**Hand-over after visit: ducted micro FPV quadcopter**

The customer builds ready-to-fly craft for a large hobby manufacturer. They need a palm-sized, ducted camera quadcopter that beginners fly indoors and in calm, dry gardens from a live picture. Volume is 40,000 a year. The manufacturer reopens prices every year and expects about 3 % off each time, so they want a build cost of €36 or less at the start, without transmitter, screen or charger.

What they asked for:

- Ready to fly, battery in, it drops into their carry case: 110 x 110 x 60 mm inside.
- Flying mass 60 g at most, with full lift at least 1.8 times the flying weight.
- Label ratings: 3.7 V, 24 W average in flight, 0.08 h per charge.
- It must use the battery packs already in the shops: 500 mAh, 25C, 13 g, 58 x 16 x 7.6 mm, and up to 17.2 x 8.4 mm in section with tolerance and swelling. One end has a hard cap with a 10.8 mm wide collar and a two-pole JST PH plug.
- Forward picture: 600 lines, 140 degree lens, sent at 5.8 GHz and 25 mW. Control is at 2.4 GHz.
- It hits ceilings and walls all day. It must take a 10 N knock, about twenty times its weight, from above or on its edge, without breaking or throwing the battery. The blades must not catch furniture or fingers that brush its sides.
- If it lands upside down, the pilot gets it flying again without walking over.
- It holds its height when the pilot leaves the throttle alone, and it is easy to see which way it points.
- Owners change blades and motors at home without soldering.

Processes and suppliers are open.

# The design

**What has to be lifted, and for how long**

I aim for 52 g. Hover then asks 0.052 x 9.81 / 4 = 0.13 N of each rotor. The pack holds 3.7 x 0.5 = 1.85 Wh and may give 25 x 0.5 = 12.5 A. Both are fixed, so flight time depends on rotor area and mass.

The load cases are 10 N down on the crown and 10 N on the edge of a duct. In such a knock the pack, with its connector a quarter of the mass, pulls with about 2.6 N.

**Rotor size against the carry case**

Large, slow rotors need the least power. A 45 mm propeller with the duct margins I need gives a lip 51.2 mm across. Two of those with a 7.6 mm gap make 110 mm, which fills the case with no play.

A 31 mm propeller leaves plenty of room. At equal thrust its ideal power rises by 40/31, or 29 %, which takes the motors from 5.2 to 6.7 A. The flight then lasts about 0.07 h.

I take 40 mm propellers on a square of 53.8 mm. The lips are 46.2 mm across and the craft is 100 mm wide. The tips run about 1.0 mm inside the duct wall and below its lip, so nothing brushing the side meets a blade.

**Brushed motors, driven both ways**

Brushless motors last longer, but each needs six transistors and its own commutation. A brushed motor needs four, even with reversal. At €36 the brushed motor wins: a coreless 8.5 x 20 mm type at 14,000 rpm per volt, with the propeller straight on its 1 mm shaft.

| | Torque | Speed | Current |
|---|---|---|---|
| Hover | 0.8 mN m | 19,000 rpm | 1.3 A |
| Full throttle | 1.7 mN m | 28,000 rpm | 2.8 A |
| Motor rated | 1.0 mN m | 40,000 rpm | |
| Motor peak | 3.0 mN m | | 4.4 A |

These are estimates to be tested. Hover lies within the rating; full throttle is for bursts. Lift grows with speed squared: 0.51 N x (28/19)² = 1.1 N. Four motors at full throttle take 11.2 A, and the electronics 0.3 A. That is only 1.0 A under the pack's 12.5 A, and a fresh pack at 4.2 V can drive more, so the controller must limit the current.

Two bronze bushes carry each shaft. The 1.7 g that turns loads them with 0.3 N in a 20 g knock. A duct pushed on to the blades would add to that, which needs testing.

Reversing the motors is meant to right the craft. Tipping it about a lip takes 0.51 N x 50 mm = 26 mN m, so the two far rotors, 77 mm from that lip, must each pull 0.17 N. Forwards they give 0.27 N. Backwards, cambered blades give less, so this needs testing.

**Where the battery goes**

Laid flat, the pack reaches 8 mm to each side. The duct bores begin 6.0 mm from the centreline, so it would block up to 2 mm of them. On its edge even its collar reaches only 5.4 mm and stays clear. The height costs little, because the motors already hang down to 4.5 mm above the ground.

The pack slides in from behind through two straps until its collar meets the rear one. A latch would add a piece or a slide in the mould. A foam cushion under the flight board is to do the job: 5.3 mm free, in a gap of 3.8 mm. I estimate a pull-out force of 5 N, or 3.4 N for a pack 0.5 mm undersize, against the 2.6 N knock.

**One frame in place of an assembly**

Four separate ducts on a plate would be easier to mould, but they add screws and labour to every craft. One moulding carries the ducts, struts, motor seats, feet, battery cage and board posts.

I choose polypropylene for it. Polycarbonate is stiffer, but the same shape grows from about 7.3 to 9.8 g, and polypropylene bends a long way before it breaks. Duct walls are 0.8 mm.

Injection moulding suits 40,000 a year. Everything draws along the vertical axis, with a stepped parting whose sliding faces lean 3 degrees. Draft would loosen the motors, so each can is held by short undrafted ribs at two heights. They measure 8.3 mm across for an 8.5 mm can and crush as it goes in.

**Four posts for board, camera and canopy**

The posts stand on the 25.9 mm square common to micro flight boards, turned 45 degrees so that the corners fall between the ducts. Each carries a silicone grommet for the board, then the camera holder. Two of the four screws also hold the canopy, whose tail has two pegs that locate in the frame. The pilot holes are blind, with 0.65 mm or more left under the screw tips, so no screw can reach the pouch.

The canopy is polypropylene too, with a 0.8 mm skin. A 10 N knock puts 5 N on each side post. Where the holder's lug bears on the post there is 3.3 mm², so the stress is 1.5 MPa.

The propellers are PA6, moulded in two hands. Equal hands sit on each diagonal, so the torques cancel at hover and their difference turns the craft.

**Electronics, picture and leads**

One FR4 board carries the controller, inertial sensor, receiver and four bridges. A barometer under open foam holds the height. Four lights on the board make the craft easier to see, and a coloured light in the tail shows the heading.

The camera and transmitter are bought as one unit, which snaps into its holder looking 12 degrees up.

Each motor's twisted pair runs under a strut, pinched in two forks, to a plug under the board. The battery leads pass through a fork on the holder, which takes the tug off their solder joints.

**Building and repairing it**

1. Press the motors into the frame from above, leads first.
2. Set the board on its posts and plug in the motors from below.
3. Fit the holder with the front and rear screws, then the tail light and the camera.
4. Lower the canopy over the upright aerial, drive the side screws and bend the aerial back.
5. Press on the propellers, then slide in the pack and connect it.

An owner pulls a propeller off by hand. To change a motor he takes its propeller off, unplugs it from below, frees its leads from the forks and pushes it up out of its seat.

**Check against the brief**

- Case, 110 x 110 x 60 mm: met, at 100 x 100 x 53 mm over the lips and the aerial.
- Mass, 60 g: met, at 52 g as drawn; stiffer ducts will use some of the 8 g left.
- Lift, 1.8 times the weight: 1.1 / 0.51 = 2.2 by estimate; to be tested.
- 3.7 V: met, as the pack is a single 3.7 V cell.
- 24 W average: (4 x 1.3 + 0.3) A x 3.7 V = 20.4 W at hover, with 0.3 A for the electronics; to be tested in flight. Full throttle draws (11.2 + 0.3) A x 3.7 V = 43 W.
- 0.08 h: at hover 1.85 / 20.4 = 0.09 h. At a true 24 W average it is 0.077 h, which just misses. The pack gives 1.85 / 0.08 = 23 W for that long only if flown flat, and the craft lands sooner: may the label carry the wattage measured in flight instead of 24 W?
- Shop packs: met by size, in a channel of 17.5 x 8.7 mm. One of 17.2 x 8.4 mm would leave a fully swollen pack no play, and the frame no moulding tolerance. I take that tolerance as 0.2 mm, so the tightest frame still leaves 0.1 mm. The added height lies under the pack, because the rear bridge is close above it. The cushion is thicker to suit: at 4.9 mm free the pack would squeeze it by 22 % instead of 28 %, and its grip would fall. How a fully swollen pack slides in is to be tested.
- Picture: met by the bought camera unit, rated at 600 lines, 140 degrees, 5.8 GHz and 25 mW.
- Control at 2.4 GHz: the board has a receiver and an aerial, but their band and range are not shown yet and have to be tested.
- 10 N from above: to be tested. The stress on the posts is low, but the crown and the frame under the posts decide.
- 10 N on the edge: not met as drawn, and still to be tested. I expect the ring to touch the blades at about 4 N. The light, soft frame is the cause. The controller is to stop the motors within 0.2 s when a jam adds 2 A to their current, but its firmware is still to be written. The ring must be at least 10 / 4 = 2.5 times as stiff to stay clear, and more if it touches sooner. The canopy leaves the lip no room to widen, so the wall below it must thicken outwards; by how much, and at what mass, has to be worked out.
- Battery retention: to be tested, also with foam that has long been squeezed, and thin for an undersize pack. If the grip falls below 2.6 N, the cushion must be thicker or a latch added.
- Blades guarded at the sides: met for a light brush, as the tips run 1.0 mm inside a wall that stands higher than they do. From about 4 N the wall itself reaches them, so a harder push needs the stiffer ring. The ducts are open above and below.
- Righting itself and holding height: to be tested.
- Heading easy to see: to be tested in daylight; the lights and the canopy's long tail serve it.
- Repair without soldering: met, by plugs and press fits. How well crushed ribs grip a second motor is to be tested.
- €36, and about 3 % less each year: not costed. Both have to be worked out from quotes for 40,000 a year. The brushed motors, the one-piece frame and the shared screws serve it.

Other weak spots: the battery and motor plugs run above their lasting ratings of 2 A and 1 A, brushes wear, and the cushion couples the soft-mounted board to the pack. Motor life and the shaking that reaches the inertial sensor have to be measured. There is no switch, so the pack must be unplugged after flying. A forgotten pack runs flat and can catch fire when recharged, so the board must cut every load off an empty pack after landing; the circuit for that has to be worked out. The plugs' heat over a whole flight has to be tested, and the controller must hold the current to what they bear. In bursts that has to be at least 4 x 1.8 x 1.3 + 0.3 = 9.7 A at 52 g, and more with heavier ducts, or the lift falls below 1.8 times the weight.

The model that follows still has the soft ducts and a board without the cut-off or a proven current limit. Release has to wait for all three, for the firmware and the costing, and for the customer's answer on the label.

design.py (build123d, millimetres) builds the pieces and their assembly, and ends with product, the parts list, where each made piece names the folder of its shop programs. Its other words: bodies: what moves as one, the first standing still; joins: how the copies of a body hold; joints: a tree, each at 0 in the pose drawn; flexible: thin and springy; cables: drawn only; order: each copy with the way it comes from, and how far; show: about six seconds of the product at work; yearly: how many are made in a year; spec: the ratings, loads, sizes and flows of such a product; drives: what moves each axis; balances: it walks, flies, swims or balances. Part 1 of 2:

FILE: design.py
"""Ducted micro FPV quadcopter. x toward the nose, y to its left, z up, the feet on z = 0."""
import functools
import math

from build123d import *


# ---- Rotor square
MOTOR_XY = 26.9  # 76 across the diagonal
ARM = MOTOR_XY * math.sqrt(2)
ROTORS = {  # place on the diagonals, sense seen from above (1 anticlockwise), angle of the first blade
    "front left": (45, -1, 10), "rear left": (135, 1, -5), "rear right": (225, -1, 37), "front right": (315, 1, 40)}
DRAFT = 0.8
SLOPE = math.tan(math.radians(DRAFT))
SHUT_OFF = 3  # degrees, wherever the halves of a mould slide shut on each other
SHUT = math.tan(math.radians(SHUT_OFF))

# ---- Frame: ducts, struts and motor sleeves
DUCT_LOW, DUCT_FLARE, DUCT_TOP = 21.3, 28.0, 30.0
DUCT_BORE_R, DUCT_WALL, LIP_R, LIP_H = 20.9, 0.8, 23.1, 0.7
DUCT_LEAN = 0.15  # the wall opens by so much up to the flare
STRUT_TOP, STRUT_ROOT, STRUT_CREST = 24.2, 1.3, 0.9
PAD_W, PAD_H, PAD_PROUD = 2.6, 3.4, 0.4  # where a strut meets its duct
SLEEVE_R, SLEEVE_BORE, COLLAR_LOW, COLLAR_TOP, LEAD_IN = 5.2, 8.45, 15.7, 24.3, 0.25
CRUSH = 0.2  # by so much the sharp ribs in the motor seats and the hubs are tight on the diameter
COLLAR_RIBS, LEG_RIBS, GRIP_RIB_L = (30, 150, 210, 330), (90, 270), 3.0
LEG_W = 5.8  # at the collar; the legs narrow by the shut-off angle
FOOT_FLAT_R, FOOT_WALL = 1.0, 1.5  # the stirrup is thickest in its middle
MOTOR_Z, LEDGE = 4.5, 0.6  # the can stands on ledges in the stirrup
FORKS, PRONG_T, PRONG_TIP = [(8.6, 2.0), (DUCT_BORE_R + DUCT_WALL / 2, DUCT_WALL)], 0.9, 18.7  # hold the motor leads: radius, length
FORK_GAP, FORK_MOUTH, THROAT_Z = 1.2, 1.9, 19.6  # the twisted pair, 1.4 across, is pressed in and pinched
# ---- Frame: bridges, webs, posts and cage
BRIDGE_AT, BRIDGE_R, BRIDGE_T, BRIDGE_H, BRIDGE_BLEND, BRIDGE_SWEEP = 37.5, 18.5, 1.1, 4.0, 1.0, 72
BRIDGE_LOW, REAR_LOW = 22.1, 23.2  # the rear bridge stands higher, for the cell to pass
BRIDGES = {0: BRIDGE_LOW, 90: BRIDGE_LOW, 180: REAR_LOW, 270: BRIDGE_LOW}
REAR_TOP = REAR_LOW + BRIDGE_H
DECK, WEB_T, RAIL_TOP = 24.2, 1.3, 23.7  # top of the webs between the ducts, and of what lies under the board
POST_AT = 18.3  # the 25.9 mm square of whoop flight boards, turned 45 degrees
SHOULDER_D, SHOULDER_Z, POST_LOW, POST_D = 4.2, 24.6, 22.2, 2.8
PILOT_D, PILOT_LOW = 1.1, 23.7  # blind, so that no screw can reach the cell
WELL = 2 * POST_AT - SHOULDER_D - 0.1  # the square between the posts
# The cage takes a 500 mAh stick cell of 7.6 x 16, and up to 8.4 x 17.2 with its tolerance and swelling; 0.3 more is for the frame's own tolerance.
CAGE_LOW, CAGE_WALL, CAGE_W, CELL_ROOF = 4.5, 1.0, 8.7, 23.0
RAIL_LOW, RAIL_T = 21.3, 0.8
STRAP_W, STRAPS = 7.0, (-11.2, 3.5)  # at the foot
MOUTH_L, MOUTH_FLARE = 1.2, 0.3  # lead-in at each edge of a strap
PEG_X, PEG_Y, PEG_D, PEG_TIP, PEG_PLAY, SOCKET_D = -37.6, 4.4, 1.3, 25.2, 0.2, 3.0  # locate the canopy's tail
LAMP_BOX, LAMP_TOP = (-38.3, -34.3, 7.2), 28.0  # tail light pocket on the rear bridge: from x, to x, width
LAMP_X, LAMP_FLOOR, LAMP_ROOM = -35.2, 24.0, (1.5, 4.4)  # its board's back face, its floor, room for the LED

# ---- Cell, 3.7 V 500 mAh, on its edge in the cage and plugged in as for flight
CELL_L, CELL_T, CELL_H, CELL_EDGE = 58.0, 7.6, 16.0, 1.2
CELL_CAP, CAP_END, CAP_SKIN = 9.0, 4.0, 0.4  # the end cap: its length, its solid end, its sleeve over the pouch
STOP_W, STOP_H, STOP_T, STOP_DROP = 10.8, 8.0, 1.5, 1.2  # the cap's collar, which is pushed home against the rear strap
CELL_LOW = CAGE_LOW + CAGE_WALL
CELL_REAR = STRAPS[0] - STRAP_W / 2 - SHUT * (CAGE_WALL + STOP_H) - CELL_CAP
PH_PITCH, PH_PLUG, PH_SHELL = 2.0, (4.6, 4.6, 3.4), (6.0, 5.9, 4.6)  # JST PH, two poles: length, width, height
PH_Z, PH_SLEEVE, PH_TAIL, PH_MOUTH = 11.7, 0.3, 2.5, 3.6
PH_PIN, PH_PIN_L, PH_CONTACT = 0.5, 2.8, 1.2

# ---- Coreless motor 8.5 x 20
CAN_D, CAN_L, CAN_WALL, SHAFT_D, SHAFT_OUT = 8.5, 20.0, 0.3, 1.0, 5.0
TUBE_D, BUSH_D, BUSH_L, BUSH_PLAY = 2.8, 2.2, 1.5, 0.04
MAGNET_D, MAGNET_LOW, MAGNET_TOP = 6.2, 5.0, 17.8
COIL_BORE, COIL_D, COIL_LOW, COIL_TOP = 6.5, 7.6, 3.6, 18.6
CAP_T, CAP_RIM, COMMUTATOR_D, BRUSH_T, BRUSH_TAG_W = 1.2, 0.6, 1.8, 0.15, 0.6
BRUSH_TAG = (1.6, (COMMUTATOR_D + BRUSH_T) / 2)  # where a brush passes the cap to its lead
MOTOR_LEAD_AT, MOTOR_TURN = math.hypot(*BRUSH_TAG), math.degrees(math.atan2(*BRUSH_TAG))
PICO_PITCH, PICO_SHELL, PICO_PLUG = 1.25, (4.25, 3.2, 4.2), (3.1, 2.2, 4.2)  # Molex PicoBlade, two poles
PICO_FLOOR, PICO_PIN_D, PICO_PIN_L, PICO_CRIMP = 1.0, 0.4, 2.2, (0.8, 1.0, 3.8)
SOCKET_X, SOCKET_Y, PLUG_GRIP = 3.9, 12.0, 0.04
OUTLETS = {"camera": ((8.0, 8.9), 135, 2), "tail light": ((-8.6, -8.3), -45, 3)}  # sockets on top of the board: place, turn, poles

# ---- Propeller
PROP_D, HUB_D, HUB_Z, HUB_H, HUB_WALL = 40.0, 10.0, 25.0, 9.0, 0.75
HUB_WAIST, DOME_H, DOME_FLAT_R, BLEED_D = 2.8, 3.6, 1.3, 0.6
HUB_BOSS_D, HUB_BORE, HUB_RIBS, HUB_RIB_L = 2.8, 0.99, (0, 120, 240), 2.5
BLADE_EDGE = 0.35
AEROFOIL = [(0, 0), (0.08, 0.72), (0.25, 0.98), (0.5, 1), (0.75, 0.98), (0.92, 0.72), (1, 0)]  # share of the chord, of the thickness; full to the edges
BLADE = [  # station, leading edge y and z, trailing edge y and z, thickness, camber
    (2.6, -2.6, 5.2, 2.9, 0.35, 1.1, 0.3),
    (5.6, -4.7, 5.4, 2.8, 0.55, 1.0, 0.45),
    (8.6, -5.4, 5.2, 2.6, 0.9, 0.9, 0.5),
    (11.6, -5.2, 4.75, 2.5, 1.2, 0.85, 0.45),
    (14.6, -4.6, 4.25, 2.4, 1.45, 0.8, 0.35),
    (17.6, -3.5, 3.7, 2.5, 1.7, 0.75, 0.25),
    (20.6, -2.1, 3.15, 2.6, 1.95, 0.72, 0.15)]

# ---- Flight board and its soft mount
BOARD_Z, BOARD_T, BOARD_GAP = 25.3, 0.8, 0.65
BOARD_TOP = BOARD_Z + BOARD_T
EAR_END, EAR_HOLE, EAR_MOUTH = 20.3, 3.8, 2.8
GROMMET_D, GROMMET_TOP, GROMMET_SQUEEZE = 4.8, 27.5, 0.16  # each flange is squeezed by this share of its height
BARO_AT, BARO_WINDOW = (-8.7, 7.2), (2.8, 2.4)
FOAM, FOAM_CORNER, GASKET_T, FOAM_T = (4.8, 4.4), 0.8, 1.0, 2.0
CUSHION_X, CUSHION_L, CUSHION_W, CUSHION_H, CUSHION_RAMP = 1.5, 20.0, 6.0, 5.3, (3.0, 3.0)  # free; the cell squeezes it by 28 %. Ramp: length, height
BATTERY_PADS, BATTERY_HOLE = [(-14.2, -2.6), (-14.2, 2.6)], 1.1  # plus, minus
AERIAL_PAD, WIRE_HOLE = (12.6, 6.2), 0.5
BATTERY_WIRE, MOTOR_WIRE, SIGNAL_WIRE = 1.5, 0.7, 0.5
LAMP_W, LAMP_H, LAMP_PAD_PITCH, LAMP_PAD_Z = 5.6, 7.5, 1.6, 6.3
SCREW_D, SCREW_L, SCREW_HEAD_D, SCREW_HEAD_H, SCREW_CLEAR = 1.4, 4.5, 2.5, 0.8, 1.6

# ---- Camera: depths run back from the lens's rim
LENS_X, LENS_Z, CAMERA_TILT = 13.2, 40.5, 12
LENS_D, LENS_L, GLASS_D, BARREL_D = 10.0, 2.8, 6.4, 7.6
BLOCK, BLOCK_FROM, BLOCK_TO = 8.4, 5.0, 9.6
SENSOR_BOARD, VIDEO_BOARD, VIDEO_AT, CAMERA_PCB_T = (12.6, 12.0), (13.4, 12.6), 12.4, 0.8
BUTTON_UP, BUTTON_OUT = 1.0, 2.2  # the channel button on the video board's left edge
WHIP_Y, WHIP_HOLE_X, WHIP_HOLE_Z, WHIP_LEAN = -4.7, -4.1, 46.8, 45
WHIP_D, WHIP_TIP_D, WHIP_SLEEVE, WHIP_END = 1.3, 2.2, 1.7, 7.7
WHIP_ROOT_Z, WHIP_BEND = 41.5, 2.0  # it leaves the video board and rises plumb under its hole
# ---- Camera holder
HOLDER_T, HOLDER_ARM_W, LUG_D, HOLDER_BED = 0.8, 3.0, 4.2, (-0.7, 11.1, 11.7)  # bed: from x, to x, width
HOLDER_TOP, SEAT_D, SEAT_H = GROMMET_TOP + HOLDER_T, 3.0, 0.55  # raised seats for the front and the rear screw
HOLDER_RIB_T, HOLDER_RIB_H, RIM_Y = 0.9, 2.8, 5.25
CHEEK_X, CHEEK_TOP, CHEEK_T, CHEEK_PLAY = (4.9, 9.8), 44.6, (1.35, 1.0), 0.03  # at the root, from and to; thickness at root and top
BARB, BARB_SLOPE, BARB_LAND, BARB_PRELOAD = 0.6, 30, 0.25, 0.2  # the seated camera holds each cheek aside by the preload
RELIEF_X, RELIEF_L, RELIEF_GAP, RELIEF_TOP = -21.9, 1.4, 2.8, 32.0  # a fork that pinches the battery leads
SADDLE_X, SADDLE_W, SADDLE_TOP = 10.7, 6.0, 37.4  # its front face
REST_X, REST_TOP, NOTCH_H = (0.3, 3.7), 33.2, 0.8  # two posts, notched for the video board's lower edge

# ---- Canopy
SKIN = 0.8
WING_Z = 28.3
BACK = [(-42, 29.4, 0.88), (-35, 33.4, 0.88), (-28, 37.7, 0.88), (-21, 41.7, 0.88), (-14, 45.4, 0.89),  # x, height of the spine, width
        (-7, 48.1, 0.96), (0, 49.5, 1.0), (7, 49.1, 1.02), (14, 47.0, 1.02), (21, 44.0, 1.02), (28, 40.0, 1.02)]
BELL = [(0, 1.0), (3, 0.965), (6, 0.855), (9, 0.67), (12, 0.47), (15, 0.31), (18, 0.185), (22, 0.075), (26, 0.0), (30, -0.06)]  # y, share of the height
BROW_X, BROW_Z, BROW_FALL = 9.7, 48.5, 1.15
FRONT_SCOOP = [(23.15, 22.0), (23.25, 29.0), (23.5, 34.0), (24.1, 37.5), (25.1, 41.0), (26.5, 44.0), (28.2, 46.5), (29.9, 48.5), (32.0, 50.5)]  # radius from the duct's axis, z
REAR_SCOOP = [(23.15, 22.0), (23.55, 50.5)]
FACE = [(10.6, 51.0), (11.3, 46.5), (12.9, 40.5), (15.2, 35.5), (18.2, 31.9), (21.7, 28.9), (25.0, 26.8)]  # x, z
RIM_Z, SKIRT_LEAN = 29.4, 0.12
WING_Y, NOSE_X, NOSE_R, TAIL_X, TAIL_R, TAIL_TIP = 24.6, 21.7, 13.0, -38.7, 19.0, -39.9  # at the rim
WING_SKIRT = (19.5, 23.8, 27.3, 24.6, 8.0)  # the rim falls from, to, down to z; the skirt's foot and width
NOSE_SKIRT = (19.0, 20.7, 27.8, 25.2, 9.0)
SKIRT_CORNER = 1.9
LENS_HOLE_D, LENS_HOLE_Z, WHIP_HOLE_D = 11.8, 40.2, 2.8
FUNNEL_D, FUNNEL_BOSS_D, FUNNEL_LOW, FUNNEL_TOP = 4.2, 5.2, 43.4, 44.8  # leads the whip into its hole
WELL_D, WELL_FLOOR, WELL_BOSS_D, PEG_ROOT_D = 3.0, 0.7, 4.6, 2.2
BAND_X, BAND_L, BAND_W, GROOVE_W, GROOVE_DEEP, TONGUE_FROM = 0.15, 26.6, 4.9, 0.85, 0.35, 6.0
FIN_T, FIN_PLAY = 0.9, 0.2  # under the band, either side of the video board
VENT_UPPER = [(-6.2, 11.5), (-6.2, 10.0), (-6.7, 8.3), (-7.6, 7.0), (-9.0, 5.9), (-11.2, 4.8), (-15.6, 3.7)]
VENT_LOWER = [(-15.7, 3.9), (-10.4, 7.2), (-6.7, 11.6)]
STRIPES, STRIPE_DEEP, STRIPE_R, STRIPE_AT = (31.4, 33.0, 34.6), 0.08, 22.0, 54  # three crescents in each rear scoop

LOW, AHEAD = (Align.CENTER, Align.CENTER, Align.MIN), (Align.MIN, Align.CENTER, Align.CENTER)
PH_POLES, PH_X = (PH_PITCH / 2, -PH_PITCH / 2), CELL_REAR - PH_PLUG[0] + PH_MOUTH
CAMERA = Pos(LENS_X, 0, LENS_Z) * Rot(0, -CAMERA_TILT, 0)  # x along the line of sight
POSTS = [(POST_AT, 0), (0, POST_AT), (-POST_AT, 0), (0, -POST_AT)]
SOCKETS = {name: (math.copysign(SOCKET_X, math.cos(math.radians(at))), math.copysign(SOCKET_Y, math.sin(math.radians(at)))) for name, (at, _, _) in ROTORS.items()}
LAMP_PADS = [(k * LAMP_PAD_PITCH, LAMP_PAD_Z) for k in (-1, 0, 1)]  # plus, data, minus
PEGS = [(PEG_X, PEG_Y), (PEG_X, -PEG_Y)]
PLUG_H = PICO_FLOOR + PICO_PLUG[2]  # from the board to where a lead leaves its plug


def turned(*profile):
    """A solid of revolution about z through (r, z) corners."""
    with BuildPart() as solid:
        with BuildSketch(Plane.XZ):
            Polygon(*profile, align=None)
        revolve(axis=Axis.Z)
    return solid.part


def drafted(x, y, length, width, wide_z, narrow_z, slope=SLOPE):
    """A block about (x, y) that narrows by the draft from one height to the other."""
    less = 2 * slope * abs(wide_z - narrow_z)
    with BuildPart() as block:
        for z, off in ((wide_z, 0), (narrow_z, less)):
            with BuildSketch(Plane((x, y, z))):
                Rectangle(length - off, width - off)
        loft(ruled=True)
    return block.part


def pin(d, wide_z, narrow_z):
    """A round pin on the z axis that narrows by the draft from one height to the other."""
    return turned((0, wide_z), (d / 2, wide_z), (d / 2 - SLOPE * abs(wide_z - narrow_z), narrow_z), (0, narrow_z))


def wedge(x, length, at_z, to_z, slope):
    """All that lies between two faces across x, which are a length apart at one height and lean apart by slope toward the other."""
    half, more = length / 2, slope * abs(to_z - at_z)
    with BuildPart() as between:
        with BuildSketch(Plane.XZ):
            Polygon((x - half, at_z), (x + half, at_z), (x + half + more, to_z), (x - half - more, to_z), align=None)
        extrude(amount=POST_AT, both=True)
    return between.part


def crush_rib(tip_r, low, high, half_angle, way):
    """A sharp rib in a bore, its edge on +x; beyond high (way 1) or low (way -1) it runs out into the wall."""
    depth = 0.6
    half = depth * math.tan(math.radians(half_angle))
    stations = [(low, 0), (high, 0), (high + 4 * depth, depth)] if way > 0 else [(low - 4 * depth, depth), (low, 0), (high, 0)]
    with BuildPart() as rib:
        for z, back_by in stations:
            with BuildSketch(Plane((tip_r + back_by, 0, z))):
                Polygon((0, 0), (depth, -half), (depth, half), align=None)
        loft(ruled=True)
    return rib.part


def on_rotors():
    """The four duct axes, x pointing outboard."""
    return PolarLocations(ARM, 4, 45)


# ---------------------------------------------------------------- Frame
@functools.cache
def sleeve_room():
    """The motor's seat, with its ledges and the hollow of the stirrup. The can is gripped at two heights, on ribs without draft."""
    bore = SLEEVE_BORE / 2
    mouth = bore + 0.7 * SLOPE * (COLLAR_TOP - MOTOR_Z)
    with BuildPart() as room:
        with BuildSketch(Plane.YZ):
            with BuildLine():
                Polyline((bore - LEDGE, MOTOR_Z), (0, MOTOR_Z), (0, FOOT_WALL), (FOOT_FLAT_R, FOOT_WALL))
                RadiusArc((FOOT_FLAT_R, FOOT_WALL), (bore - LEDGE, MOTOR_Z), LEDGE - bore)
            make_face()
            mirror(about=Plane.YZ)
        extrude(amount=bore, both=True)
        add(pin(SLEEVE_BORE - 0.1, MOTOR_Z, 0), mode=Mode.INTERSECT)
        add(turned((0, MOTOR_Z), (bore, MOTOR_Z), (mouth, COLLAR_TOP - 2 * LEAD_IN), (mouth + LEAD_IN, COLLAR_TOP), (0, COLLAR_TOP)))
        for angles, low, start in ((COLLAR_RIBS, COLLAR_LOW, COLLAR_LOW), (LEG_RIBS, MOTOR_Z, MOTOR_Z)):
            for angle in angles:
                add(crush_rib((CAN_D - CRUSH) / 2, low, start + GRIP_RIB_L, 45, 1), rotation=(0, 0, angle), mode=Mode.SUBTRACT)
        add(sleeve_windows(), mode=Mode.SUBTRACT)
    return room.part


def sleeve_windows():
    """What is open under the collar, on each side of the legs."""
    with BuildPart() as windows:
        with BuildSketch(Plane.XZ):
            Polygon((LEG_W / 2, COLLAR_LOW), (LEG_W / 2 - SHUT * (COLLAR_LOW + 1), -1), (CAN_D, -1), (CAN_D, COLLAR_LOW), align=None)
            mirror(about=Plane.YZ)
        extrude(amount=CAN_D, both=True)
    return windows.part


def sleeve():
    """Collar, two legs and the stirrup that is the landing foot."""
    ankle = SLEEVE_R - 0.7 * SLOPE * (DUCT_LOW - MOTOR_Z)
    with BuildPart() as body:
        with BuildSketch(Plane.XZ):
            with BuildLine():
                Polyline((ankle, MOTOR_Z), (SLEEVE_R, DUCT_LOW), (SLEEVE_R - SLOPE * (COLLAR_TOP - DUCT_LOW), COLLAR_TOP), (0, COLLAR_TOP), (0, 0), (FOOT_FLAT_R, 0))
                RadiusArc((FOOT_FLAT_R, 0), (ankle, MOTOR_Z), -MOTOR_Z - 0.2)
            make_face()
        revolve(axis=Axis.Z)
        add(sleeve_windows(), mode=Mode.SUBTRACT)
    return body.part


def fork(x, length):
    """Two pinching prongs under a strut, their tips pointed for the leads to enter."""
    gap, back = FORK_GAP / 2, FORK_GAP / 2 + PRONG_T
    with BuildPart() as prongs:
        with BuildSketch(Plane.YZ.offset(x)):
            Polygon((gap, DUCT_LOW), (gap + SLOPE * (DUCT_LOW - THROAT_Z), THROAT_Z), (FORK_MOUTH / 2, PRONG_TIP), (back - 0.25, PRONG_TIP),
                    (back - 0.05, PRONG_TIP + 0.5), (back, DUCT_LOW), align=None)
            mirror(about=Plane.YZ)
        extrude(amount=length, both=True)
        add(wedge(x, length, DUCT_LOW, PRONG_TIP, -SLOPE), mode=Mode.INTERSECT)
    return prongs.part


@functools.cache
def duct():
    """One duct with its struts, sleeve and lead forks; x points outboard."""
    inner, outer = DUCT_BORE_R + DUCT_LEAN, DUCT_BORE_R + DUCT_WALL + DUCT_LEAN
    with BuildPart() as unit:
        with BuildSketch(Plane.XZ):
            with BuildLine():
                Polyline((inner, DUCT_FLARE), (DUCT_BORE_R, DUCT_LOW), (DUCT_BORE_R + DUCT_WALL, DUCT_LOW), (outer, DUCT_FLARE))
                RadiusArc((outer, DUCT_FLARE), (LIP_R, DUCT_TOP - LIP_H), 1.6)
                Polyline((LIP_R, DUCT_TOP - LIP_H), (LIP_R, DUCT_TOP - 0.2), (LIP_R - 0.2, DUCT_TOP), (LIP_R - LIP_H, DUCT_TOP))
                RadiusArc((LIP_R - LIP_H, DUCT_TOP), (inner, DUCT_FLARE), -2.6)
            make_face()
        revolve(axis=Axis.Z)
        add(sleeve())
        for angle in range(0, 360, 90):
            root = Plane.YZ.rotated((0, 0, angle))
            with BuildSketch(root.offset(SLEEVE_R - 1)):
                Polygon((-STRUT_ROOT / 2, DUCT_LOW), (STRUT_ROOT / 2, DUCT_LOW), (STRUT_CREST / 2, STRUT_TOP), (-STRUT_CREST / 2, STRUT_TOP), align=None)
            extrude(amount=DUCT_BORE_R - SLEEVE_R + 1)
            with BuildSketch(root.offset(DUCT_BORE_R - PAD_PROUD)) as pad:
                Polygon((-PAD_W / 2, DUCT_LOW), (PAD_W / 2, DUCT_LOW), (PAD_W / 2 - 0.2, DUCT_LOW + PAD_H), (0.2 - PAD_W / 2, DUCT_LOW + PAD_H), align=None)
                fillet(pad.vertices().group_by(Axis.Y)[-1], 0.7)
            extrude(amount=2 * PAD_PROUD)
        radius, length = FORKS[0]  # a bar across the strut carries the inner fork
        add(drafted(-radius, 0, length, FORK_GAP + 2 * PRONG_T, DUCT_LOW, DUCT_LOW + 1))
        for radius, length in FORKS:
            add(fork(-radius, length))
        add(sleeve_room(), mode=Mode.SUBTRACT)
    return unit.part


def under_lip(blend_z=None):
    """All that lies below a duct's lip: the ribs that carry the lip end on it, and blend into a bridge whose top is at blend_z."""
    top, low = DUCT_TOP - LIP_H, blend_z or DUCT_LOW
    foot = LIP_R + SHUT * (top - low)
    with BuildPart() as solid:
        with BuildSketch(Plane.XZ) as section:
            apron = [(foot + 2 * BRIDGE_BLEND, DUCT_LOW), (foot + 2 * BRIDGE_BLEND, low)] if blend_z else []
            Polygon((0, DUCT_LOW), *apron, (foot, low), (LIP_R, top), (0, top), align=None)
            if blend_z:
                fillet(section.vertices().sort_by_distance((foot, low, 0))[0], BRIDGE_BLEND)
        revolve(axis=Axis.Z)
    return solid.part


@functools.cache
def between_lips():
    """What lies open between the ducts: down to the bridges, to the webs, and to the ribs under the board."""
    top, reach = DUCT_TOP - LIP_H, BRIDGE_AT - MOTOR_XY + 7
    with BuildPart() as room:
        add(drafted(0, 0, 2 * MOTOR_XY, 2 * MOTOR_XY, top, DECK, SHUT))
        add(drafted(0, 0, WELL, WELL, DECK, RAIL_TOP, SHUT))
        with on_rotors():
            add(under_lip(), mode=Mode.SUBTRACT)
        for angle, low in BRIDGES.items():
            with BuildPart(mode=Mode.PRIVATE) as over_bridge:
                add(drafted(MOTOR_XY + reach / 2 - 1, 0, reach + 2, MOTOR_XY, top, low + BRIDGE_H, SHUT))
                with Locations((MOTOR_XY, MOTOR_XY), (MOTOR_XY, -MOTOR_XY)):
                    add(under_lip(low + BRIDGE_H), mode=Mode.SUBTRACT)
            add(over_bridge.part, rotation=(0, 0, angle))
    return room.part


def inside_duct():
    """All that lies inside the middle of a duct's wall."""
    mid = DUCT_BORE_R + DUCT_WALL / 2
    return turned((0, DUCT_LOW), (mid, DUCT_LOW), (mid + DUCT_LEAN, DUCT_FLARE + 0.4), (LIP_R - LIP_H, DUCT_TOP - LIP_H + 0.1),
                  (LIP_R - LIP_H, DUCT_TOP + 1), (0, DUCT_TOP + 1))


def cage_section(more, top):
    """The corners of the cell's channel, grown by more, across y and z."""
    low = CELL_LOW - more
    return [(side * (CAGE_W / 2 + more + 0.7 * SLOPE * (z - CELL_LOW)), z) for side, z in ((-1, low), (1, low), (1, top), (-1, top))]


def strap_span(x):
    """All that lies between the edges of a strap."""
    return wedge(x, STRAP_W, CAGE_LOW, DECK, SHUT)


def cage_room():
    """The room between the rails, and in each strap the cell's channel with a lead-in at both edges."""
    half, flare = STRAP_W / 2, 2 * MOUTH_FLARE
    with BuildPart() as room:
        with BuildSketch(Plane.YZ):
            Polygon(*cage_section(flare, DECK), align=None)
        extrude(amount=POST_AT, both=True)
        add(wedge(0, WELL - 2, DECK, RAIL_LOW, -SHUT), mode=Mode.INTERSECT)
        for x in STRAPS:
            add(strap_span(x), mode=Mode.SUBTRACT)
        for x in STRAPS:
            with BuildPart():
                for along, more in ((-half - MOUTH_L, flare), (MOUTH_L - half, 0), (half - MOUTH_L, 0), (half + MOUTH_L, flare)):
                    with BuildSketch(Plane.YZ.offset(x + along)):
                        Polygon(*cage_section(more, DECK), align=None)
                loft(ruled=True)
                add(strap_span(x), mode=Mode.INTERSECT)
    return room.part


def lamp_pocket():
    """Slot for the tail light's board, room for its LED, and the holes for the canopy's pegs."""
    depth, width = LAMP_ROOM
    with BuildPart() as pocket:
        add(drafted(LAMP_X - BOARD_T / 2, 0, BOARD_T + 0.25, LAMP_W + 0.4, LAMP_TOP, LAMP_FLOOR))
        add(drafted(LAMP_X - BOARD_T - depth / 2, 0, depth, width, LAMP_TOP, LAMP_FLOOR))
        with Locations(*PEGS):
            add(pin(PEG_D + PEG_PLAY, LAMP_TOP, LAMP_FLOOR))
    return pocket.part


def pilots():
    with BuildPart() as holes:
        with Locations(*POSTS):
            add(turned((0, PILOT_LOW), (PILOT_D / 2 - 0.04, PILOT_LOW), (PILOT_D / 2 + 0.03, GROMMET_TOP - 0.3), (SCREW_D / 2, GROMMET_TOP), (0, GROMMET_TOP)))
    return holes.part


def ties():
    """Bridges, webs and diagonals between the ducts; each runs up to the lip where it meets one."""
    top, thin = DUCT_TOP - LIP_H, SLOPE * (DUCT_TOP - LIP_H - DUCT_LOW)
    with BuildPart() as walls:
        for angle, low in BRIDGES.items():
            with BuildPart(mode=Mode.PRIVATE) as bridge:
                with BuildSketch(Plane.XZ):
                    Polygon((BRIDGE_R - BRIDGE_T / 2 + thin, low), (BRIDGE_R + BRIDGE_T / 2 - thin, low), (BRIDGE_R + BRIDGE_T / 2, top), (BRIDGE_R - BRIDGE_T / 2, top), align=None)
                revolve(axis=Axis.Z, revolution_arc=BRIDGE_SWEEP)
            with PolarLocations(BRIDGE_AT + BRIDGE_R, 1, angle):
                add(bridge.part, rotation=(0, 0, 180 - BRIDGE_SWEEP / 2))
        with PolarLocations(POST_AT, 4):
            add(drafted(0, 0, WEB_T, POST_AT, top, DUCT_LOW))
        with PolarLocations(0, 4, 45):
            add(drafted((ARM - DUCT_BORE_R + CELL_T / 2) / 2, 0, ARM - DUCT_BORE_R - CELL_T / 2, WEB_T, top, DUCT_LOW))
        with on_rotors():
            add(inside_duct(), mode=Mode.SUBTRACT)
    return walls.part


def cage():
    """Two rails from web to web, and the two straps that hang from them, all still solid."""
    with BuildPart() as channel:
        with BuildSketch(Plane.YZ):
            Polygon(*cage_section(2 * MOUTH_FLARE + RAIL_T, DECK), align=None)
        extrude(amount=POST_AT, both=True)
        split(bisect_by=Plane.XY.offset(RAIL_LOW))
        for x in STRAPS:
            with BuildPart():
                with BuildSketch(Plane.YZ) as section:
                    Polygon(*cage_section(CAGE_WALL, DECK), align=None)
                    fillet(section.vertices().group_by(Axis.Y)[0], CAGE_WALL)
                extrude(amount=POST_AT, both=True)
                add(strap_span(x), mode=Mode.INTERSECT)
    return channel.part


@functools.cache
def make_frame():
    box_from, box_to, box_w = LAMP_BOX
    with BuildPart() as frame:
        add(ties())
        add(cage())
        add([between_lips(), cage_room()], mode=Mode.SUBTRACT)
        with BuildPart(mode=Mode.SUBTRACT):  # the rails stand apart up to the webs
            with BuildSketch(Plane.YZ):
                Polygon(*cage_section(2 * MOUTH_FLARE, DECK), align=None)
            extrude(amount=POST_AT, both=True)
            add(drafted(0, 0, 2 * POST_AT - WEB_T + 0.28, POST_AT, RAIL_LOW, DECK), mode=Mode.INTERSECT)
            for x in STRAPS:
                add(strap_span(x), mode=Mode.SUBTRACT)
        with Locations(*POSTS):
            add(turned((0, POST_LOW), (SHOULDER_D / 2 - 0.3, POST_LOW), (SHOULDER_D / 2, DECK), (SHOULDER_D / 2 - 0.02, SHOULDER_Z), (POST_D / 2 + 0.03, SHOULDER_Z),
                       (POST_D / 2, GROMMET_TOP - 0.2), (POST_D / 2 - 0.1, GROMMET_TOP), (0, GROMMET_TOP)))
        with PolarLocations(POST_AT, 2):  # the webs arch over the cell
            add(drafted(0, 0, SHOULDER_D + 0.4, CAGE_W + 4 * MOUTH_FLARE + 0.4, RAIL_LOW, CELL_ROOF), mode=Mode.SUBTRACT)
        add(pilots(), mode=Mode.SUBTRACT)
        for end in (REAR_LOW, LAMP_TOP):
            add(drafted((box_from + box_to) / 2, 0, box_to - box_from, box_w, REAR_TOP, end))
            with Locations(*PEGS):
                add(pin(SOCKET_D, REAR_TOP, end))
        add(lamp_pocket(), mode=Mode.SUBTRACT)
        with on_rotors():
            add(duct())
    return frame.part


# ---------------------------------------------------------------- Canopy
def rates(values, places):
    """The slope of a row of values at each of its places."""
    last = len(values) - 1
    return [(values[min(k + 1, last)] - values[max(k - 1, 0)]) / (places[min(k + 1, last)] - places[max(k - 1, 0)]) for k in range(last + 1)]


def inset(curve, wall):
    """The points of a rising curve, moved to its right by a wall."""
    across = rates([p[0] for p in curve], [p[1] for p in curve])
    return [(u + wall / math.hypot(1, s), v - wall * s / math.hypot(1, s)) for (u, v), s in zip(curve, across)]


def bell(x, height, width, rise, wall, to_z):
    """The canopy's cross section at x, a wall's thickness under its skin, closed at to_z; rise is the spine's slope."""
    ys, zs = [y * width for y, _ in BELL], [WING_Z + (height - WING_Z) * share for _, share in BELL]
    falls = [0, *rates(zs, ys)[1:]]
    half = [(y, z - wall * math.hypot(1, fall, rise * share)) for y, z, fall, (_, share) in zip(ys, zs, falls, BELL)]
    points = [(x, -y, z) for y, z in half[:0:-1]] + [(x, y, z) for y, z in half]
    steps = [-y for y, _ in BELL[:0:-1]] + [y for y, _ in BELL]
    edge = half[-1][0]
    return Face(Wire([Edge.make_spline(points, parameters=steps), *Wire.make_polygon([points[-1], (x, edge, to_z), (x, -edge, to_z), points[0]], close=False).edges()]))


@functools.cache
def back(wall):
    """The lofted back, crown and wings, before the scoops and the face are cut."""
    rises = rates([row[1] for row in BACK], [row[0] for row in BACK])
    return Solid.make_loft([bell(*row, rise, wall, DUCT_LOW + 2 - 2 * wall).outer_wire() for row, rise in zip(BACK, rises)])


def plan(z, wall):
    """Wing tips, nose and swallow tail at one height."""
    grow = (RIM_Z - z) * SKIRT_LEAN - wall
    with BuildSketch(Plane.XY.offset(z)) as outline:
        with Locations((TAIL_X - TAIL_R / 2, 0)):
            Rectangle(NOSE_X - NOSE_R / 2 - TAIL_X + TAIL_R / 2, 2 * (WING_Y + grow), align=(Align.MIN, Align.CENTER))
        with Locations((NOSE_X - NOSE_R, 0)):
            Circle(NOSE_R + grow)
        with Locations((TAIL_X - TAIL_R, 0)):
            Circle(TAIL_R - grow, mode=Mode.SUBTRACT)
    return outline.sketch


@functools.cache
def hull(wall):
    """The canopy as a solid, a wall's thickness under its skin."""
    with BuildPart() as skirts:
        loft([plan(DUCT_LOW - 1, wall).face(), plan(FACE[0][1], wall).face()], ruled=True)
    with BuildPart() as front_scoop:
        with BuildSketch(Plane.XZ):
            with BuildLine():
                curve = inset(FRONT_SCOOP, wall)
                Spline(*curve)
                Polyline(curve[-1], (curve[-1][0], 55), (0, 55), (0, 20), (curve[0][0], 20), curve[0])
            make_face()
        revolve(axis=Axis.Z)
    foot, head = inset(REAR_SCOOP, wall * (1 + len(STRIPES) * STRIPE_DEEP))
    rear_scoop = turned((0, 20), (foot[0], 20), foot, head, (0, head[1]))
    with BuildPart() as body:
        add(back(wall))
        with Locations(*[(MOTOR_XY, side * MOTOR_XY) for side in (1, -1)]):
            add(front_scoop.part, mode=Mode.SUBTRACT)
        with Locations(*[(-MOTOR_XY, side * MOTOR_XY) for side in (1, -1)]):
            add(rear_scoop, rotation=(0, 0, 180), mode=Mode.SUBTRACT)
        with BuildSketch(Plane.XZ):  # the face round the lens, sweeping down into the nose
            with BuildLine():
                curve = inset(FACE[::-1], -wall)
                Spline(*curve)
                Polyline(curve[-1], (40, curve[-1][1]), (40, 20), (curve[0][0], 20), curve[0])
            make_face()
        extrude(amount=40, both=True, mode=Mode.SUBTRACT)
        brow = bell(BROW_X, BROW_Z, 1.1, BROW_FALL, wall, 70)
        add(Solid.extrude(Pos(-3, 0, 3 * BROW_FALL) * brow, Vector(9, 0, -9 * BROW_FALL)), mode=Mode.SUBTRACT)
        add(skirts.part, mode=Mode.INTERSECT)
    return body.part


def skirt(fall_from, fall_to, fall_z, foot, width):
    """Where the rim falls to a turned-down tip, along +x."""
    with BuildPart() as dip:
        with BuildSketch(Plane.XZ):
            Polygon((fall_from, RIM_Z), (fall_to, fall_z), (fall_to + 4, fall_z), (fall_to + 4, RIM_Z), align=None)
        extrude(amount=width, both=True)
        with BuildSketch(Plane.YZ.offset(fall_to)) as tip:
            Polygon((-width / 2, foot), (width / 2, foot), (width / 2 + 0.3, RIM_Z), (-width / 2 - 0.3, RIM_Z), align=None)
            fillet(tip.vertices().group_by(Axis.Y)[0], SKIRT_CORNER)
        extrude(amount=4)
    return dip.part


def button_fins():
    """One fin under the tongue presses the channel button; the other backs the video board."""
    x, _, z = (CAMERA * Pos(-VIDEO_AT - CAMERA_PCB_T / 2, 0, BUTTON_UP)).position
    with BuildPart() as fins:
        for side, edge in ((1, VIDEO_BOARD[0] / 2 + BUTTON_OUT + FIN_PLAY), (-1, VIDEO_BOARD[0] / 2 + FIN_PLAY)):
            with BuildSketch(Plane.YZ):
                Polygon(*[(side * y, h) for y, h in ((edge - 7 * SLOPE, z + 7), (edge, z - 0.4), (edge + 0.5, z - 1.2), (BAND_L / 2 - 1.2, z - 1.2), (BAND_L / 2 - 1.2, z + 7))], align=None)
            extrude(amount=BAND_W, both=True)
        add(drafted(x, 0, FIN_T + 0.2, 2 * BAND_L, z + 7, z - 1.2), mode=Mode.INTERSECT)
    return fins.part


@functools.cache
def canopy_room():
    """All that lies under the canopy: its hollow and what is below its rim, less bosses and pegs."""
    with BuildPart() as room:
        with Locations((0, 0, RIM_Z)):
            Box(130, 100, 20, align=(Align.CENTER, Align.CENTER, Align.MAX))
        add(skirt(*NOSE_SKIRT), mode=Mode.SUBTRACT)
        with PolarLocations(0, 2, 90):
            add(skirt(*WING_SKIRT), mode=Mode.SUBTRACT)
        add(hull(SKIN))
        with Locations(*POSTS[1::2]):
            add(pin(WELL_BOSS_D + 0.2, HOLDER_TOP + 7, HOLDER_TOP), mode=Mode.SUBTRACT)
        add(button_fins(), mode=Mode.SUBTRACT)
        with Locations(*PEGS):
            add(turned((0, PEG_TIP), (PEG_D / 2 - 0.15, PEG_TIP), (PEG_D / 2, PEG_TIP + 0.3), (PEG_D / 2, LAMP_TOP), (PEG_ROOT_D / 2 - 0.1, LAMP_TOP),
                       (PEG_ROOT_D / 2, LAMP_TOP + 6), (0, LAMP_TOP + 6)), mode=Mode.SUBTRACT)
        with Locations((WHIP_HOLE_X, WHIP_Y)):  # the whip's funnel
            add(pin(FUNNEL_BOSS_D + 0.2, FUNNEL_LOW + 7, FUNNEL_LOW), mode=Mode.SUBTRACT)
            add(turned((0, FUNNEL_LOW), (FUNNEL_D / 2, FUNNEL_LOW), (WHIP_HOLE_D / 2, FUNNEL_TOP), (0, FUNNEL_TOP)))
    return room.part


def rear_scoop_r(z):
    (r0, z0), (r1, z1) = REAR_SCOOP
    return r0 + (r1 - r0) * (z - z0) / (z1 - z0)


def lens_hole():
    with BuildPart() as hole:
        with Locations(Plane.YZ.offset(BROW_X - 1).shift_origin((BROW_X - 1, 0, LENS_HOLE_Z))):
            Cone(LENS_HOLE_D / 2 - 0.1, LENS_HOLE_D / 2 + 1.1, 60, align=LOW)
    return hole.part


@functools.cache
def canopy_skin():
    """The canopy's outside as one solid, with the vents, wells, groove and antenna hole sunk into it."""
    floor = HOLDER_TOP + WELL_FLOOR
    with BuildPart() as groove:
        with BuildSketch(Plane((BAND_X, 0, RIM_Z + 4))):
            SlotOverall(BAND_L, BAND_W, rotation=90)
            SlotOverall(BAND_L - 2 * GROOVE_W, BAND_W - 2 * GROOVE_W, rotation=90, mode=Mode.SUBTRACT)
        extrude(amount=20)
        with BuildPart(mode=Mode.SUBTRACT):  # cut through at the left end, which leaves a tongue over the channel button
            add(back(GROOVE_DEEP))
            split(bisect_by=Plane.ZX.offset(TONGUE_FROM), keep=Keep.BOTTOM)
    with BuildPart() as skin:
        add(hull(0))
        split(bisect_by=Plane((TAIL_TIP, 0, RIM_Z), z_dir=(1, 0, -SKIRT_LEAN)))  # the tail's tips are blunt
        add(groove.part, mode=Mode.SUBTRACT)
        for k, z in enumerate(STRIPES, 1):
            with Locations(*[Pos(-MOTOR_XY, -side * MOTOR_XY) * Rot(0, 0, side * STRIPE_AT) * Pos(rear_scoop_r(z) + STRIPE_DEEP * k - STRIPE_R, 0) for side in (1, -1)]):
                add(turned((0, z), (STRIPE_R, z), (STRIPE_R + rear_scoop_r(z + 15) - rear_scoop_r(z), z + 15), (0, z + 15)), rotation=(0, 0, 180), mode=Mode.SUBTRACT)
        with BuildSketch(Plane.XY.offset(RIM_Z + 4)):
            with BuildLine():
                Spline(*VENT_UPPER)
                Line(VENT_UPPER[-1], VENT_LOWER[0])
                ThreePointArc(*VENT_LOWER)
                SagittaArc(VENT_LOWER[-1], VENT_UPPER[0], 0.2)
            make_face()
            mirror(about=Plane.XZ)
            with Locations((WHIP_HOLE_X, WHIP_Y)):
                Circle(WHIP_HOLE_D / 2)
        extrude(amount=20, dir=(0, 0, 1), mode=Mode.SUBTRACT)
        with Locations(*POSTS[1::2]):
            add(turned((0, HOLDER_TOP - 1), (SCREW_CLEAR / 2, HOLDER_TOP - 1), (SCREW_CLEAR / 2, floor), (WELL_D / 2 - 0.05, floor),
                       (WELL_D / 2 + 0.05, floor + 6), (0, floor + 6)), mode=Mode.SUBTRACT)
    return skin.part


@functools.cache
def make_canopy():
    with BuildPart() as canopy:
        add(canopy_skin())
        add(lens_hole(), mode=Mode.SUBTRACT)
        add(canopy_room(), mode=Mode.SUBTRACT)
    return canopy.part


# ---------------------------------------------------------------- Propellers
def camber_line(row, sense, share):
    """Points along a blade's chord, on its upper face (share 1), its lower face (-1) or between."""
    x, lead_y, lead_z, trail_y, trail_z, thick, camber = row
    return [(x, -sense * (lead_y + (trail_y - lead_y) * t),
             lead_z + (trail_z - lead_z) * t + 4 * t * (1 - t) * camber + share * (BLADE_EDGE + full * (thick - BLADE_EDGE)) / 2) for t, full in AEROFOIL]


def blade(sense):
    sections, chord = [], [t for t, _ in AEROFOIL]
    for row in BLADE:
        upper, lower = camber_line(row, sense, 1), camber_line(row, sense, -1)[::-1]
        sections.append(Wire([Edge.make_spline(upper, parameters=chord), Edge.make_line(upper[-1], lower[0]),
                              Edge.make_spline(lower, parameters=chord), Edge.make_line(lower[-1], upper[0])]))
    with BuildPart() as wing:
        add(Solid.make_loft(sections))
        Cylinder(PROP_D / 2, 3 * HUB_H, rotation=(0, 0, 180), mode=Mode.INTERSECT)
    return wing.part


def hub_room():
    """The hollow of the hub round its boss, the seat for the shaft and the bleed hole above it."""
    rim, seat = HUB_D / 2 - HUB_WALL, MOTOR_Z + CAN_L + SHAFT_OUT - HUB_Z
    with BuildPart() as room:
        with BuildSketch(Plane.XZ):
            with BuildLine():
                knee, crown = (rim - 0.1, HUB_H - DOME_H), (HUB_BOSS_D / 2 + 0.1, HUB_H - HUB_WALL)
                Polyline(crown, (HUB_BOSS_D / 2, 0.2), (HUB_BORE / 2 + 0.2, 0.2), (HUB_BORE / 2, 0.5), (HUB_BORE / 2, seat), (BLEED_D / 2, seat),
                         (BLEED_D / 2, HUB_H), (0, HUB_H), (0, 0), (rim, 0), knee)
                RadiusArc(knee, crown, -3.05)
            make_face()
        revolve(axis=Axis.Z)
        with BuildPart(mode=Mode.SUBTRACT):
            for angle in HUB_RIBS:
                add(crush_rib((SHAFT_D - CRUSH) / 2, seat - HUB_RIB_L, seat, 30, -1), rotation=(0, 0, angle))
            Cylinder(HUB_BOSS_D / 4, seat, align=LOW, mode=Mode.INTERSECT)
    return room.part


@functools.cache
def propeller(sense):
    with BuildPart() as prop:
        with BuildSketch(Plane.XZ):
            with BuildLine():
                knee, crown = (HUB_D / 2 - SLOPE * (HUB_H - DOME_H - HUB_WAIST), HUB_H - DOME_H), (DOME_FLAT_R, HUB_H)
                Polyline(crown, (0, HUB_H), (0, 0), (HUB_D / 2 - SLOPE * HUB_WAIST, 0), (HUB_D / 2, HUB_WAIST), knee)
                RadiusArc(knee, crown, -DOME_H - 0.2)
            make_face()
        revolve(axis=Axis.Z)
        with PolarLocations(0, 4):
            add(blade(sense))
        add(hub_room(), mode=Mode.SUBTRACT)
    return prop.part


def make_propeller_cw():
    return propeller(-1)


def make_propeller_ccw():
    return propeller(1)


# ---------------------------------------------------------------- Camera holder, soft mount and boards
def along_sight(*half):
    """A prism along the camera's line of sight, from the (y, z) corners of its left half."""
    with BuildPart() as prism:
        with BuildSketch(Plane(CAMERA * Plane.YZ.location)):
            Polygon(*half, *[(-y, z) for y, z in half[::-1]], align=None)
        extrude(amount=2 * VIDEO_AT, both=True)
    return prism.part

def barb_tip():
    """Where a barb's sloping underside ends, across and above the line of sight, with its cheek unbent."""
    return BLOCK / 2 - BARB, BLOCK / 2 + (BARB - BARB_PRELOAD) * math.tan(math.radians(BARB_SLOPE))


def cheek_span():
    """All that lies between the front and the back edge of the cheeks."""
    return wedge(sum(CHEEK_X) / 2, CHEEK_X[1] - CHEEK_X[0], GROMMET_TOP, CHEEK_TOP, -SHUT)


def cheek_gap(z):
    return BLOCK / 2 + CHEEK_PLAY + SLOPE * (CHEEK_TOP - z)


def cheek_room():
    """The room between the holder's cheeks, from under its bed to the barbs."""
    y, z = barb_tip()
    with BuildPart() as room:
        add(drafted(0, 0, 2 * POST_AT, 2 * cheek_gap(GROMMET_TOP), GROMMET_TOP, CHEEK_TOP))
        add(cheek_span(), mode=Mode.INTERSECT)
        add(along_sight((y, z), (y + 2, z - 2 * math.tan(math.radians(BARB_SLOPE))), (y + 2, -2 * BLOCK)), mode=Mode.INTERSECT)
    return room.part


def make_camera_holder():
    """The camera lies in a saddle and two notches; between them the sloping barbs of two cheeks draw it down."""
    bed_from, bed_to, bed_w = HOLDER_BED
    (tip_y, tip_z), (root_t, top_t) = barb_tip(), CHEEK_T
    with BuildPart() as cheeks:
        with BuildSketch(Plane.YZ):
            Polygon((tip_y, HOLDER_TOP), (cheek_gap(HOLDER_TOP) + root_t, HOLDER_TOP), (cheek_gap(CHEEK_TOP) + top_t, CHEEK_TOP), (tip_y, CHEEK_TOP), align=None)
            mirror(about=Plane.YZ)
        extrude(amount=bed_to)
        add(cheek_span(), mode=Mode.INTERSECT)
        add(along_sight((tip_y, tip_z + BARB_LAND), (tip_y + 1.6, tip_z + BARB_LAND + 2)), mode=Mode.SUBTRACT)  # lead-in
    back, front, up = [(CAMERA * Pos(-depth, 0, z - VIDEO_BOARD[1] / 2)).position for depth, z in ((VIDEO_AT + CAMERA_PCB_T, 0), (VIDEO_AT, 0), (VIDEO_AT + CAMERA_PCB_T, 3))]
    with BuildPart() as seats:
        add(drafted(SADDLE_X - HOLDER_RIB_T, 0, 2 * HOLDER_RIB_T, SADDLE_W, HOLDER_TOP, SADDLE_TOP))
        for side in (1, -1):
            add(drafted(sum(REST_X) / 2, side * RIM_Y, REST_X[1] - REST_X[0], HOLDER_RIB_T, HOLDER_TOP, REST_TOP))
        with Locations(CAMERA):
            Cylinder(BARREL_D / 2, 2 * (BLOCK_FROM + 1), rotation=(0, 90, 0), mode=Mode.SUBTRACT)
        with BuildSketch(Plane.XZ):  # the notches, with a lead-in in front
            Polygon((up.X, up.Z), (back.X, back.Z), (front.X, front.Z), (front.X + SLOPE * NOTCH_H, front.Z + NOTCH_H), (front.X + 1.2, up.Z), align=None)
        extrude(amount=bed_w, both=True, mode=Mode.SUBTRACT)
    with BuildPart() as holder:
        with BuildSketch(Plane.XY.offset(GROMMET_TOP)) as plate:
            Rectangle(2 * POST_AT, HOLDER_ARM_W)
            Rectangle(HOLDER_ARM_W, 2 * POST_AT)
            with Locations((bed_from, 0)):
                Rectangle(bed_to - bed_from, bed_w, align=(Align.MIN, Align.CENTER))
            fillet([v for v in plate.vertices() if max(abs(v.X), abs(v.Y)) < POST_AT - 1], 0.6)
            with Locations(*POSTS):
                Circle(LUG_D / 2)
            with Locations((RELIEF_X, 0)):
                Rectangle(RELIEF_L, RELIEF_GAP + 2 * PRONG_T)
                Rectangle(-RELIEF_X - POST_AT, HOLDER_ARM_W, align=(Align.MIN, Align.CENTER))
        extrude(amount=HOLDER_T)
        with Locations(*POSTS[::2]):
            add(pin(SEAT_D, HOLDER_TOP, HOLDER_TOP + SEAT_H))
        with Locations(*POSTS):
            Hole(SCREW_CLEAR / 2)
        for side in (1, -1):
            add(drafted(RELIEF_X, side * (RELIEF_GAP + PRONG_T) / 2, RELIEF_L, PRONG_T, HOLDER_TOP, RELIEF_TOP))
        reach = POST_AT - WELL_BOSS_D / 2 - 0.4
        ribs = [(0, 0, 2 * reach, HOLDER_RIB_T), (0, 0, HOLDER_RIB_T, 2 * reach),  # out to the four lugs, and round the bed
                *[(x, 0, 2 * HOLDER_RIB_T, 2 * RIM_Y + HOLDER_RIB_T) for x in (CHEEK_X[0] + 0.1, SADDLE_X - HOLDER_RIB_T)],
                *[(SADDLE_X / 2, side * RIM_Y, SADDLE_X, HOLDER_RIB_T) for side in (1, -1)]]
        for x, y, length, width in ribs:
            add(drafted(x, y, length, width, HOLDER_TOP, HOLDER_TOP + HOLDER_RIB_H))
        add(cheeks.part)
        add(seats.part)
        add(cheek_room(), mode=Mode.SUBTRACT)
    return holder.part


def make_grommet():
    """Drawn free: its flanges stand into the post's shoulder and the holder's lug."""
    low, high = BOARD_Z - SHOULDER_Z, BOARD_TOP - SHOULDER_Z
    foot, top = low - low / (1 - GROMMET_SQUEEZE), high + (GROMMET_TOP - BOARD_TOP) / (1 - GROMMET_SQUEEZE)
    with BuildPart() as grommet:
        with BuildSketch(Plane.XZ) as section:
            Polygon((POST_D / 2, foot), (GROMMET_D / 2, foot), (GROMMET_D / 2, low), (EAR_HOLE / 2, low), (EAR_HOLE / 2, high), (GROMMET_D / 2, high),
                    (GROMMET_D / 2, top), (POST_D / 2, top), align=None)
            fillet(section.vertices().group_by(Axis.X)[-1].sort_by(Axis.Y)[::3], 0.3)
        revolve(axis=Axis.Z)
    return grommet.part


def board_outline():
    """Four ears between the ducts, each with an open eye that a grommet slips into."""
    with BuildSketch() as outline:
        Rectangle(2 * EAR_END, 2 * EAR_END)
        with on_rotors():
            Circle(LIP_R + BOARD_GAP, mode=Mode.SUBTRACT)
        fillet(outline.vertices(), 1.0)
        with PolarLocations(POST_AT, 4):
            Circle(EAR_HOLE / 2, mode=Mode.SUBTRACT)
            Rectangle(EAR_HOLE, EAR_MOUTH, align=(Align.MIN, Align.CENTER), mode=Mode.SUBTRACT)
    return outline.sketch


def socket_pins(name):
    x, y = SOCKETS[name]
    return [(x + side * PICO_PITCH / 2, y) for side in (-1, 1)]


def pole_places(poles):
    return [(k - (poles - 1) / 2) * PICO_PITCH for k in range(poles)]


def outlet_place(name, along=0):
    """A socket that stands on top of the board, or the pole that lies so far along it."""
    at, turn, _ = OUTLETS[name]
    return Pos(*at, BOARD_TOP) * Rot(0, 0, turn) * Pos(along, 0, 0) * Rot(180, 0, 0)


def outlet_poles(name):
    return [outlet_place(name, along) for along in pole_places(OUTLETS[name][2])]


def outlet_pins(name):
    return [(pole.position.X, pole.position.Y) for pole in outlet_poles(name)]


def make_flight_board():
    with BuildPart() as board:
        extrude(board_outline(), amount=BOARD_T)
        with Locations(*BATTERY_PADS):
            Hole(BATTERY_HOLE / 2)
        with Locations(AERIAL_PAD, *[at for name in ROTORS for at in socket_pins(name)], *[at for name in OUTLETS for at in outlet_pins(name)]):
            Hole(WIRE_HOLE / 2)
    return board.part


def make_tail_light_board():
    with BuildPart() as board:
        with BuildSketch():
            Rectangle(LAMP_W, LAMP_H, align=(Align.CENTER, Align.MIN))
            with Locations(*LAMP_PADS):
                Circle(WIRE_HOLE / 2, mode=Mode.SUBTRACT)
        extrude(amount=BOARD_T)
    return board.part


def make_barometer_gasket():
    """A sticky frame round the pressure sensor, which carries the foam over it."""
    with BuildPart() as gasket:
        with BuildSketch():
            RectangleRounded(*FOAM, FOAM_CORNER)
            RectangleRounded(*BARO_WINDOW, FOAM_CORNER / 2, mode=Mode.SUBTRACT)
        extrude(amount=GASKET_T)
    return gasket.part


def make_barometer_foam():
    with BuildPart() as foam:
        with BuildSketch():
            RectangleRounded(*FOAM, FOAM_CORNER)
        extrude(amount=FOAM_T)
    return foam.part


def cushion_outline():
    half, (run, rise) = CUSHION_L / 2, CUSHION_RAMP
    return [(-half, 0), (-half, rise - CUSHION_H), (run - half, -CUSHION_H), (half - run, -CUSHION_H), (half, rise - CUSHION_H), (half, 0)]


def make_cell_cushion():
    """Stuck under the board, it presses the cell on to the straps; the ramps let the cell slide past."""
    with BuildPart() as cushion:
        with BuildSketch():
            Polygon(*cushion_outline(), align=None)
        extrude(amount=CUSHION_W)
    return cushion.part


# ---------------------------------------------------------------- Bought: the motor, standing on its foot
def make_motor_can():
    """Drawn steel shell with the central tube."""
    outer, inner = CAN_D / 2, CAN_D / 2 - CAN_WALL
    with BuildPart() as can:
        with BuildSketch(Plane.XZ) as section:
            Polygon((inner, CAP_RIM), (outer, CAP_RIM), (outer, CAN_L), (BUSH_D / 2, CAN_L), (BUSH_D / 2, MAGNET_LOW), (TUBE_D / 2, MAGNET_LOW), (TUBE_D / 2, MAGNET_TOP),
                    (TUBE_D / 2 + 0.6, MAGNET_TOP), (TUBE_D / 2 + 0.6, CAN_L - CAN_WALL), (inner, CAN_L - CAN_WALL), align=None)
            fillet(section.vertices().group_by(Axis.X)[-1].sort_by(Axis.Y)[-1], 0.4)
        revolve(axis=Axis.Z)
    return can.part


def make_motor_magnet():
    return turned((TUBE_D / 2, MAGNET_LOW), (MAGNET_D / 2, MAGNET_LOW), (MAGNET_D / 2, MAGNET_TOP), (TUBE_D / 2, MAGNET_TOP))


def make_motor_bush():
    bore = (SHAFT_D + BUSH_PLAY) / 2
    return turned((bore, 0), (BUSH_D / 2, 0), (BUSH_D / 2, BUSH_L), (bore, BUSH_L))


def make_motor_cap():
    """End cap with its rim under the can, the thrust seat and two posts for the brushes."""
    with BuildPart() as cap:
        Cylinder(CAN_D / 2 - CAN_WALL, CAP_T, align=LOW)
        Cylinder((CAN_D - CRUSH) / 2, CAP_RIM, align=LOW)
        with Locations((0, 0, CAP_T)):
            Hole(COMMUTATOR_D / 2 + 0.3, CAP_T / 3)
            with PolarLocations(CAN_D / 3, 2, 30):
                Box(1.0, 1.0, COIL_LOW - CAP_T - 0.5, align=LOW)
        with PolarLocations(0, 2), Locations(BRUSH_TAG):
            Box(BRUSH_TAG_W, BRUSH_T, CAP_T, align=LOW, mode=Mode.SUBTRACT)
    return cap.part


def make_motor_brush():
    """A leaf from its post to the commutator, with a tag down through the cap."""
    with BuildPart() as brush:
        with Locations((-0.6, COMMUTATOR_D / 2, CAP_T + 0.5)):
            Box(CAN_D / 3 + 0.6, BRUSH_T, 1.0, align=Align.MIN)
        with Locations(BRUSH_TAG):
            Box(BRUSH_TAG_W, BRUSH_T, CAP_T + 1, align=LOW)
        add(make_motor_cap(), mode=Mode.SUBTRACT)
    return brush.part.solids().sort_by(SortBy.VOLUME)[-1]


def make_motor_shaft():
    foot, tip = CAP_T * 2 / 3, CAN_L + SHAFT_OUT
    return turned((0, foot), (0.2, foot), (SHAFT_D / 2, foot + 0.2), (SHAFT_D / 2, tip - 0.15), (SHAFT_D / 2 - 0.15, tip), (0, tip))


def make_motor_winding():
    """Self-supporting copper cup on its commutator."""
    disc = MAGNET_LOW - 0.3
    return turned((SHAFT_D / 2, CAP_T + 0.2), (COMMUTATOR_D / 2, CAP_T + 0.2), (COMMUTATOR_D / 2, COIL_LOW), (COIL_D / 2, COIL_LOW), (COIL_D / 2, COIL_TOP),
                  (COIL_BORE / 2, COIL_TOP), (COIL_BORE / 2, disc), (SHAFT_D / 2, disc))


# ---------------------------------------------------------------- Bought: plugs, cell, camera and screws
def pico_socket(poles):
    """Hangs under z = 0."""
    (length, width, height), more = PICO_SHELL, (poles - 2) * PICO_PITCH
    with BuildPart() as socket:
        with Locations((0, 0, -height)):
            Box(length + more, width, height, align=LOW)
            Box(PICO_PLUG[0] + more, PICO_PLUG[1], height - PICO_FLOOR, align=LOW, mode=Mode.SUBTRACT)
            Box(1.4 + more, width / 2, height - PICO_FLOOR, align=(Align.CENTER, Align.MIN, Align.MIN), mode=Mode.SUBTRACT)  # keyway
        with GridLocations(PICO_PITCH, 0, poles, 1):
            Hole(PICO_PIN_D / 2)
    return socket.part


def make_motor_socket():
    return pico_socket(2)


def make_camera_socket():
    return pico_socket(OUTLETS["camera"][2])


def make_light_socket():
    return pico_socket(OUTLETS["tail light"][2])


def make_socket_pin():
    """From the plug up through the board."""
    tip, tail = -PICO_FLOOR - PICO_PIN_L, BOARD_T + 0.5
    return turned((0, tip), (PICO_PIN_D / 4, tip), (PICO_PIN_D / 2, tip + 0.3), (PICO_PIN_D / 2, tail), (0, tail))


def pico_plug(poles):
    (length, width, height), more = PICO_PLUG, (poles - 2) * PICO_PITCH
    with BuildPart() as plug:
        with Locations((0, 0, -PICO_FLOOR - height)):
            Box(length + more + PLUG_GRIP, width, height, align=LOW)
            Box(1.2 + more, PICO_SHELL[1] / 2, height, align=(Align.CENTER, Align.MIN, Align.MIN))  # key
            Box(PICO_SHELL[0] + more, width, height + PICO_FLOOR - PICO_SHELL[2], align=LOW)
            with GridLocations(PICO_PITCH, 0, poles, 1):
                Box(*PICO_CRIMP, align=LOW, mode=Mode.SUBTRACT)
                Cylinder(PICO_PIN_D / 2 + 0.05, height, align=LOW, mode=Mode.SUBTRACT)
    return plug.part


def make_motor_plug():
    return pico_plug(2)
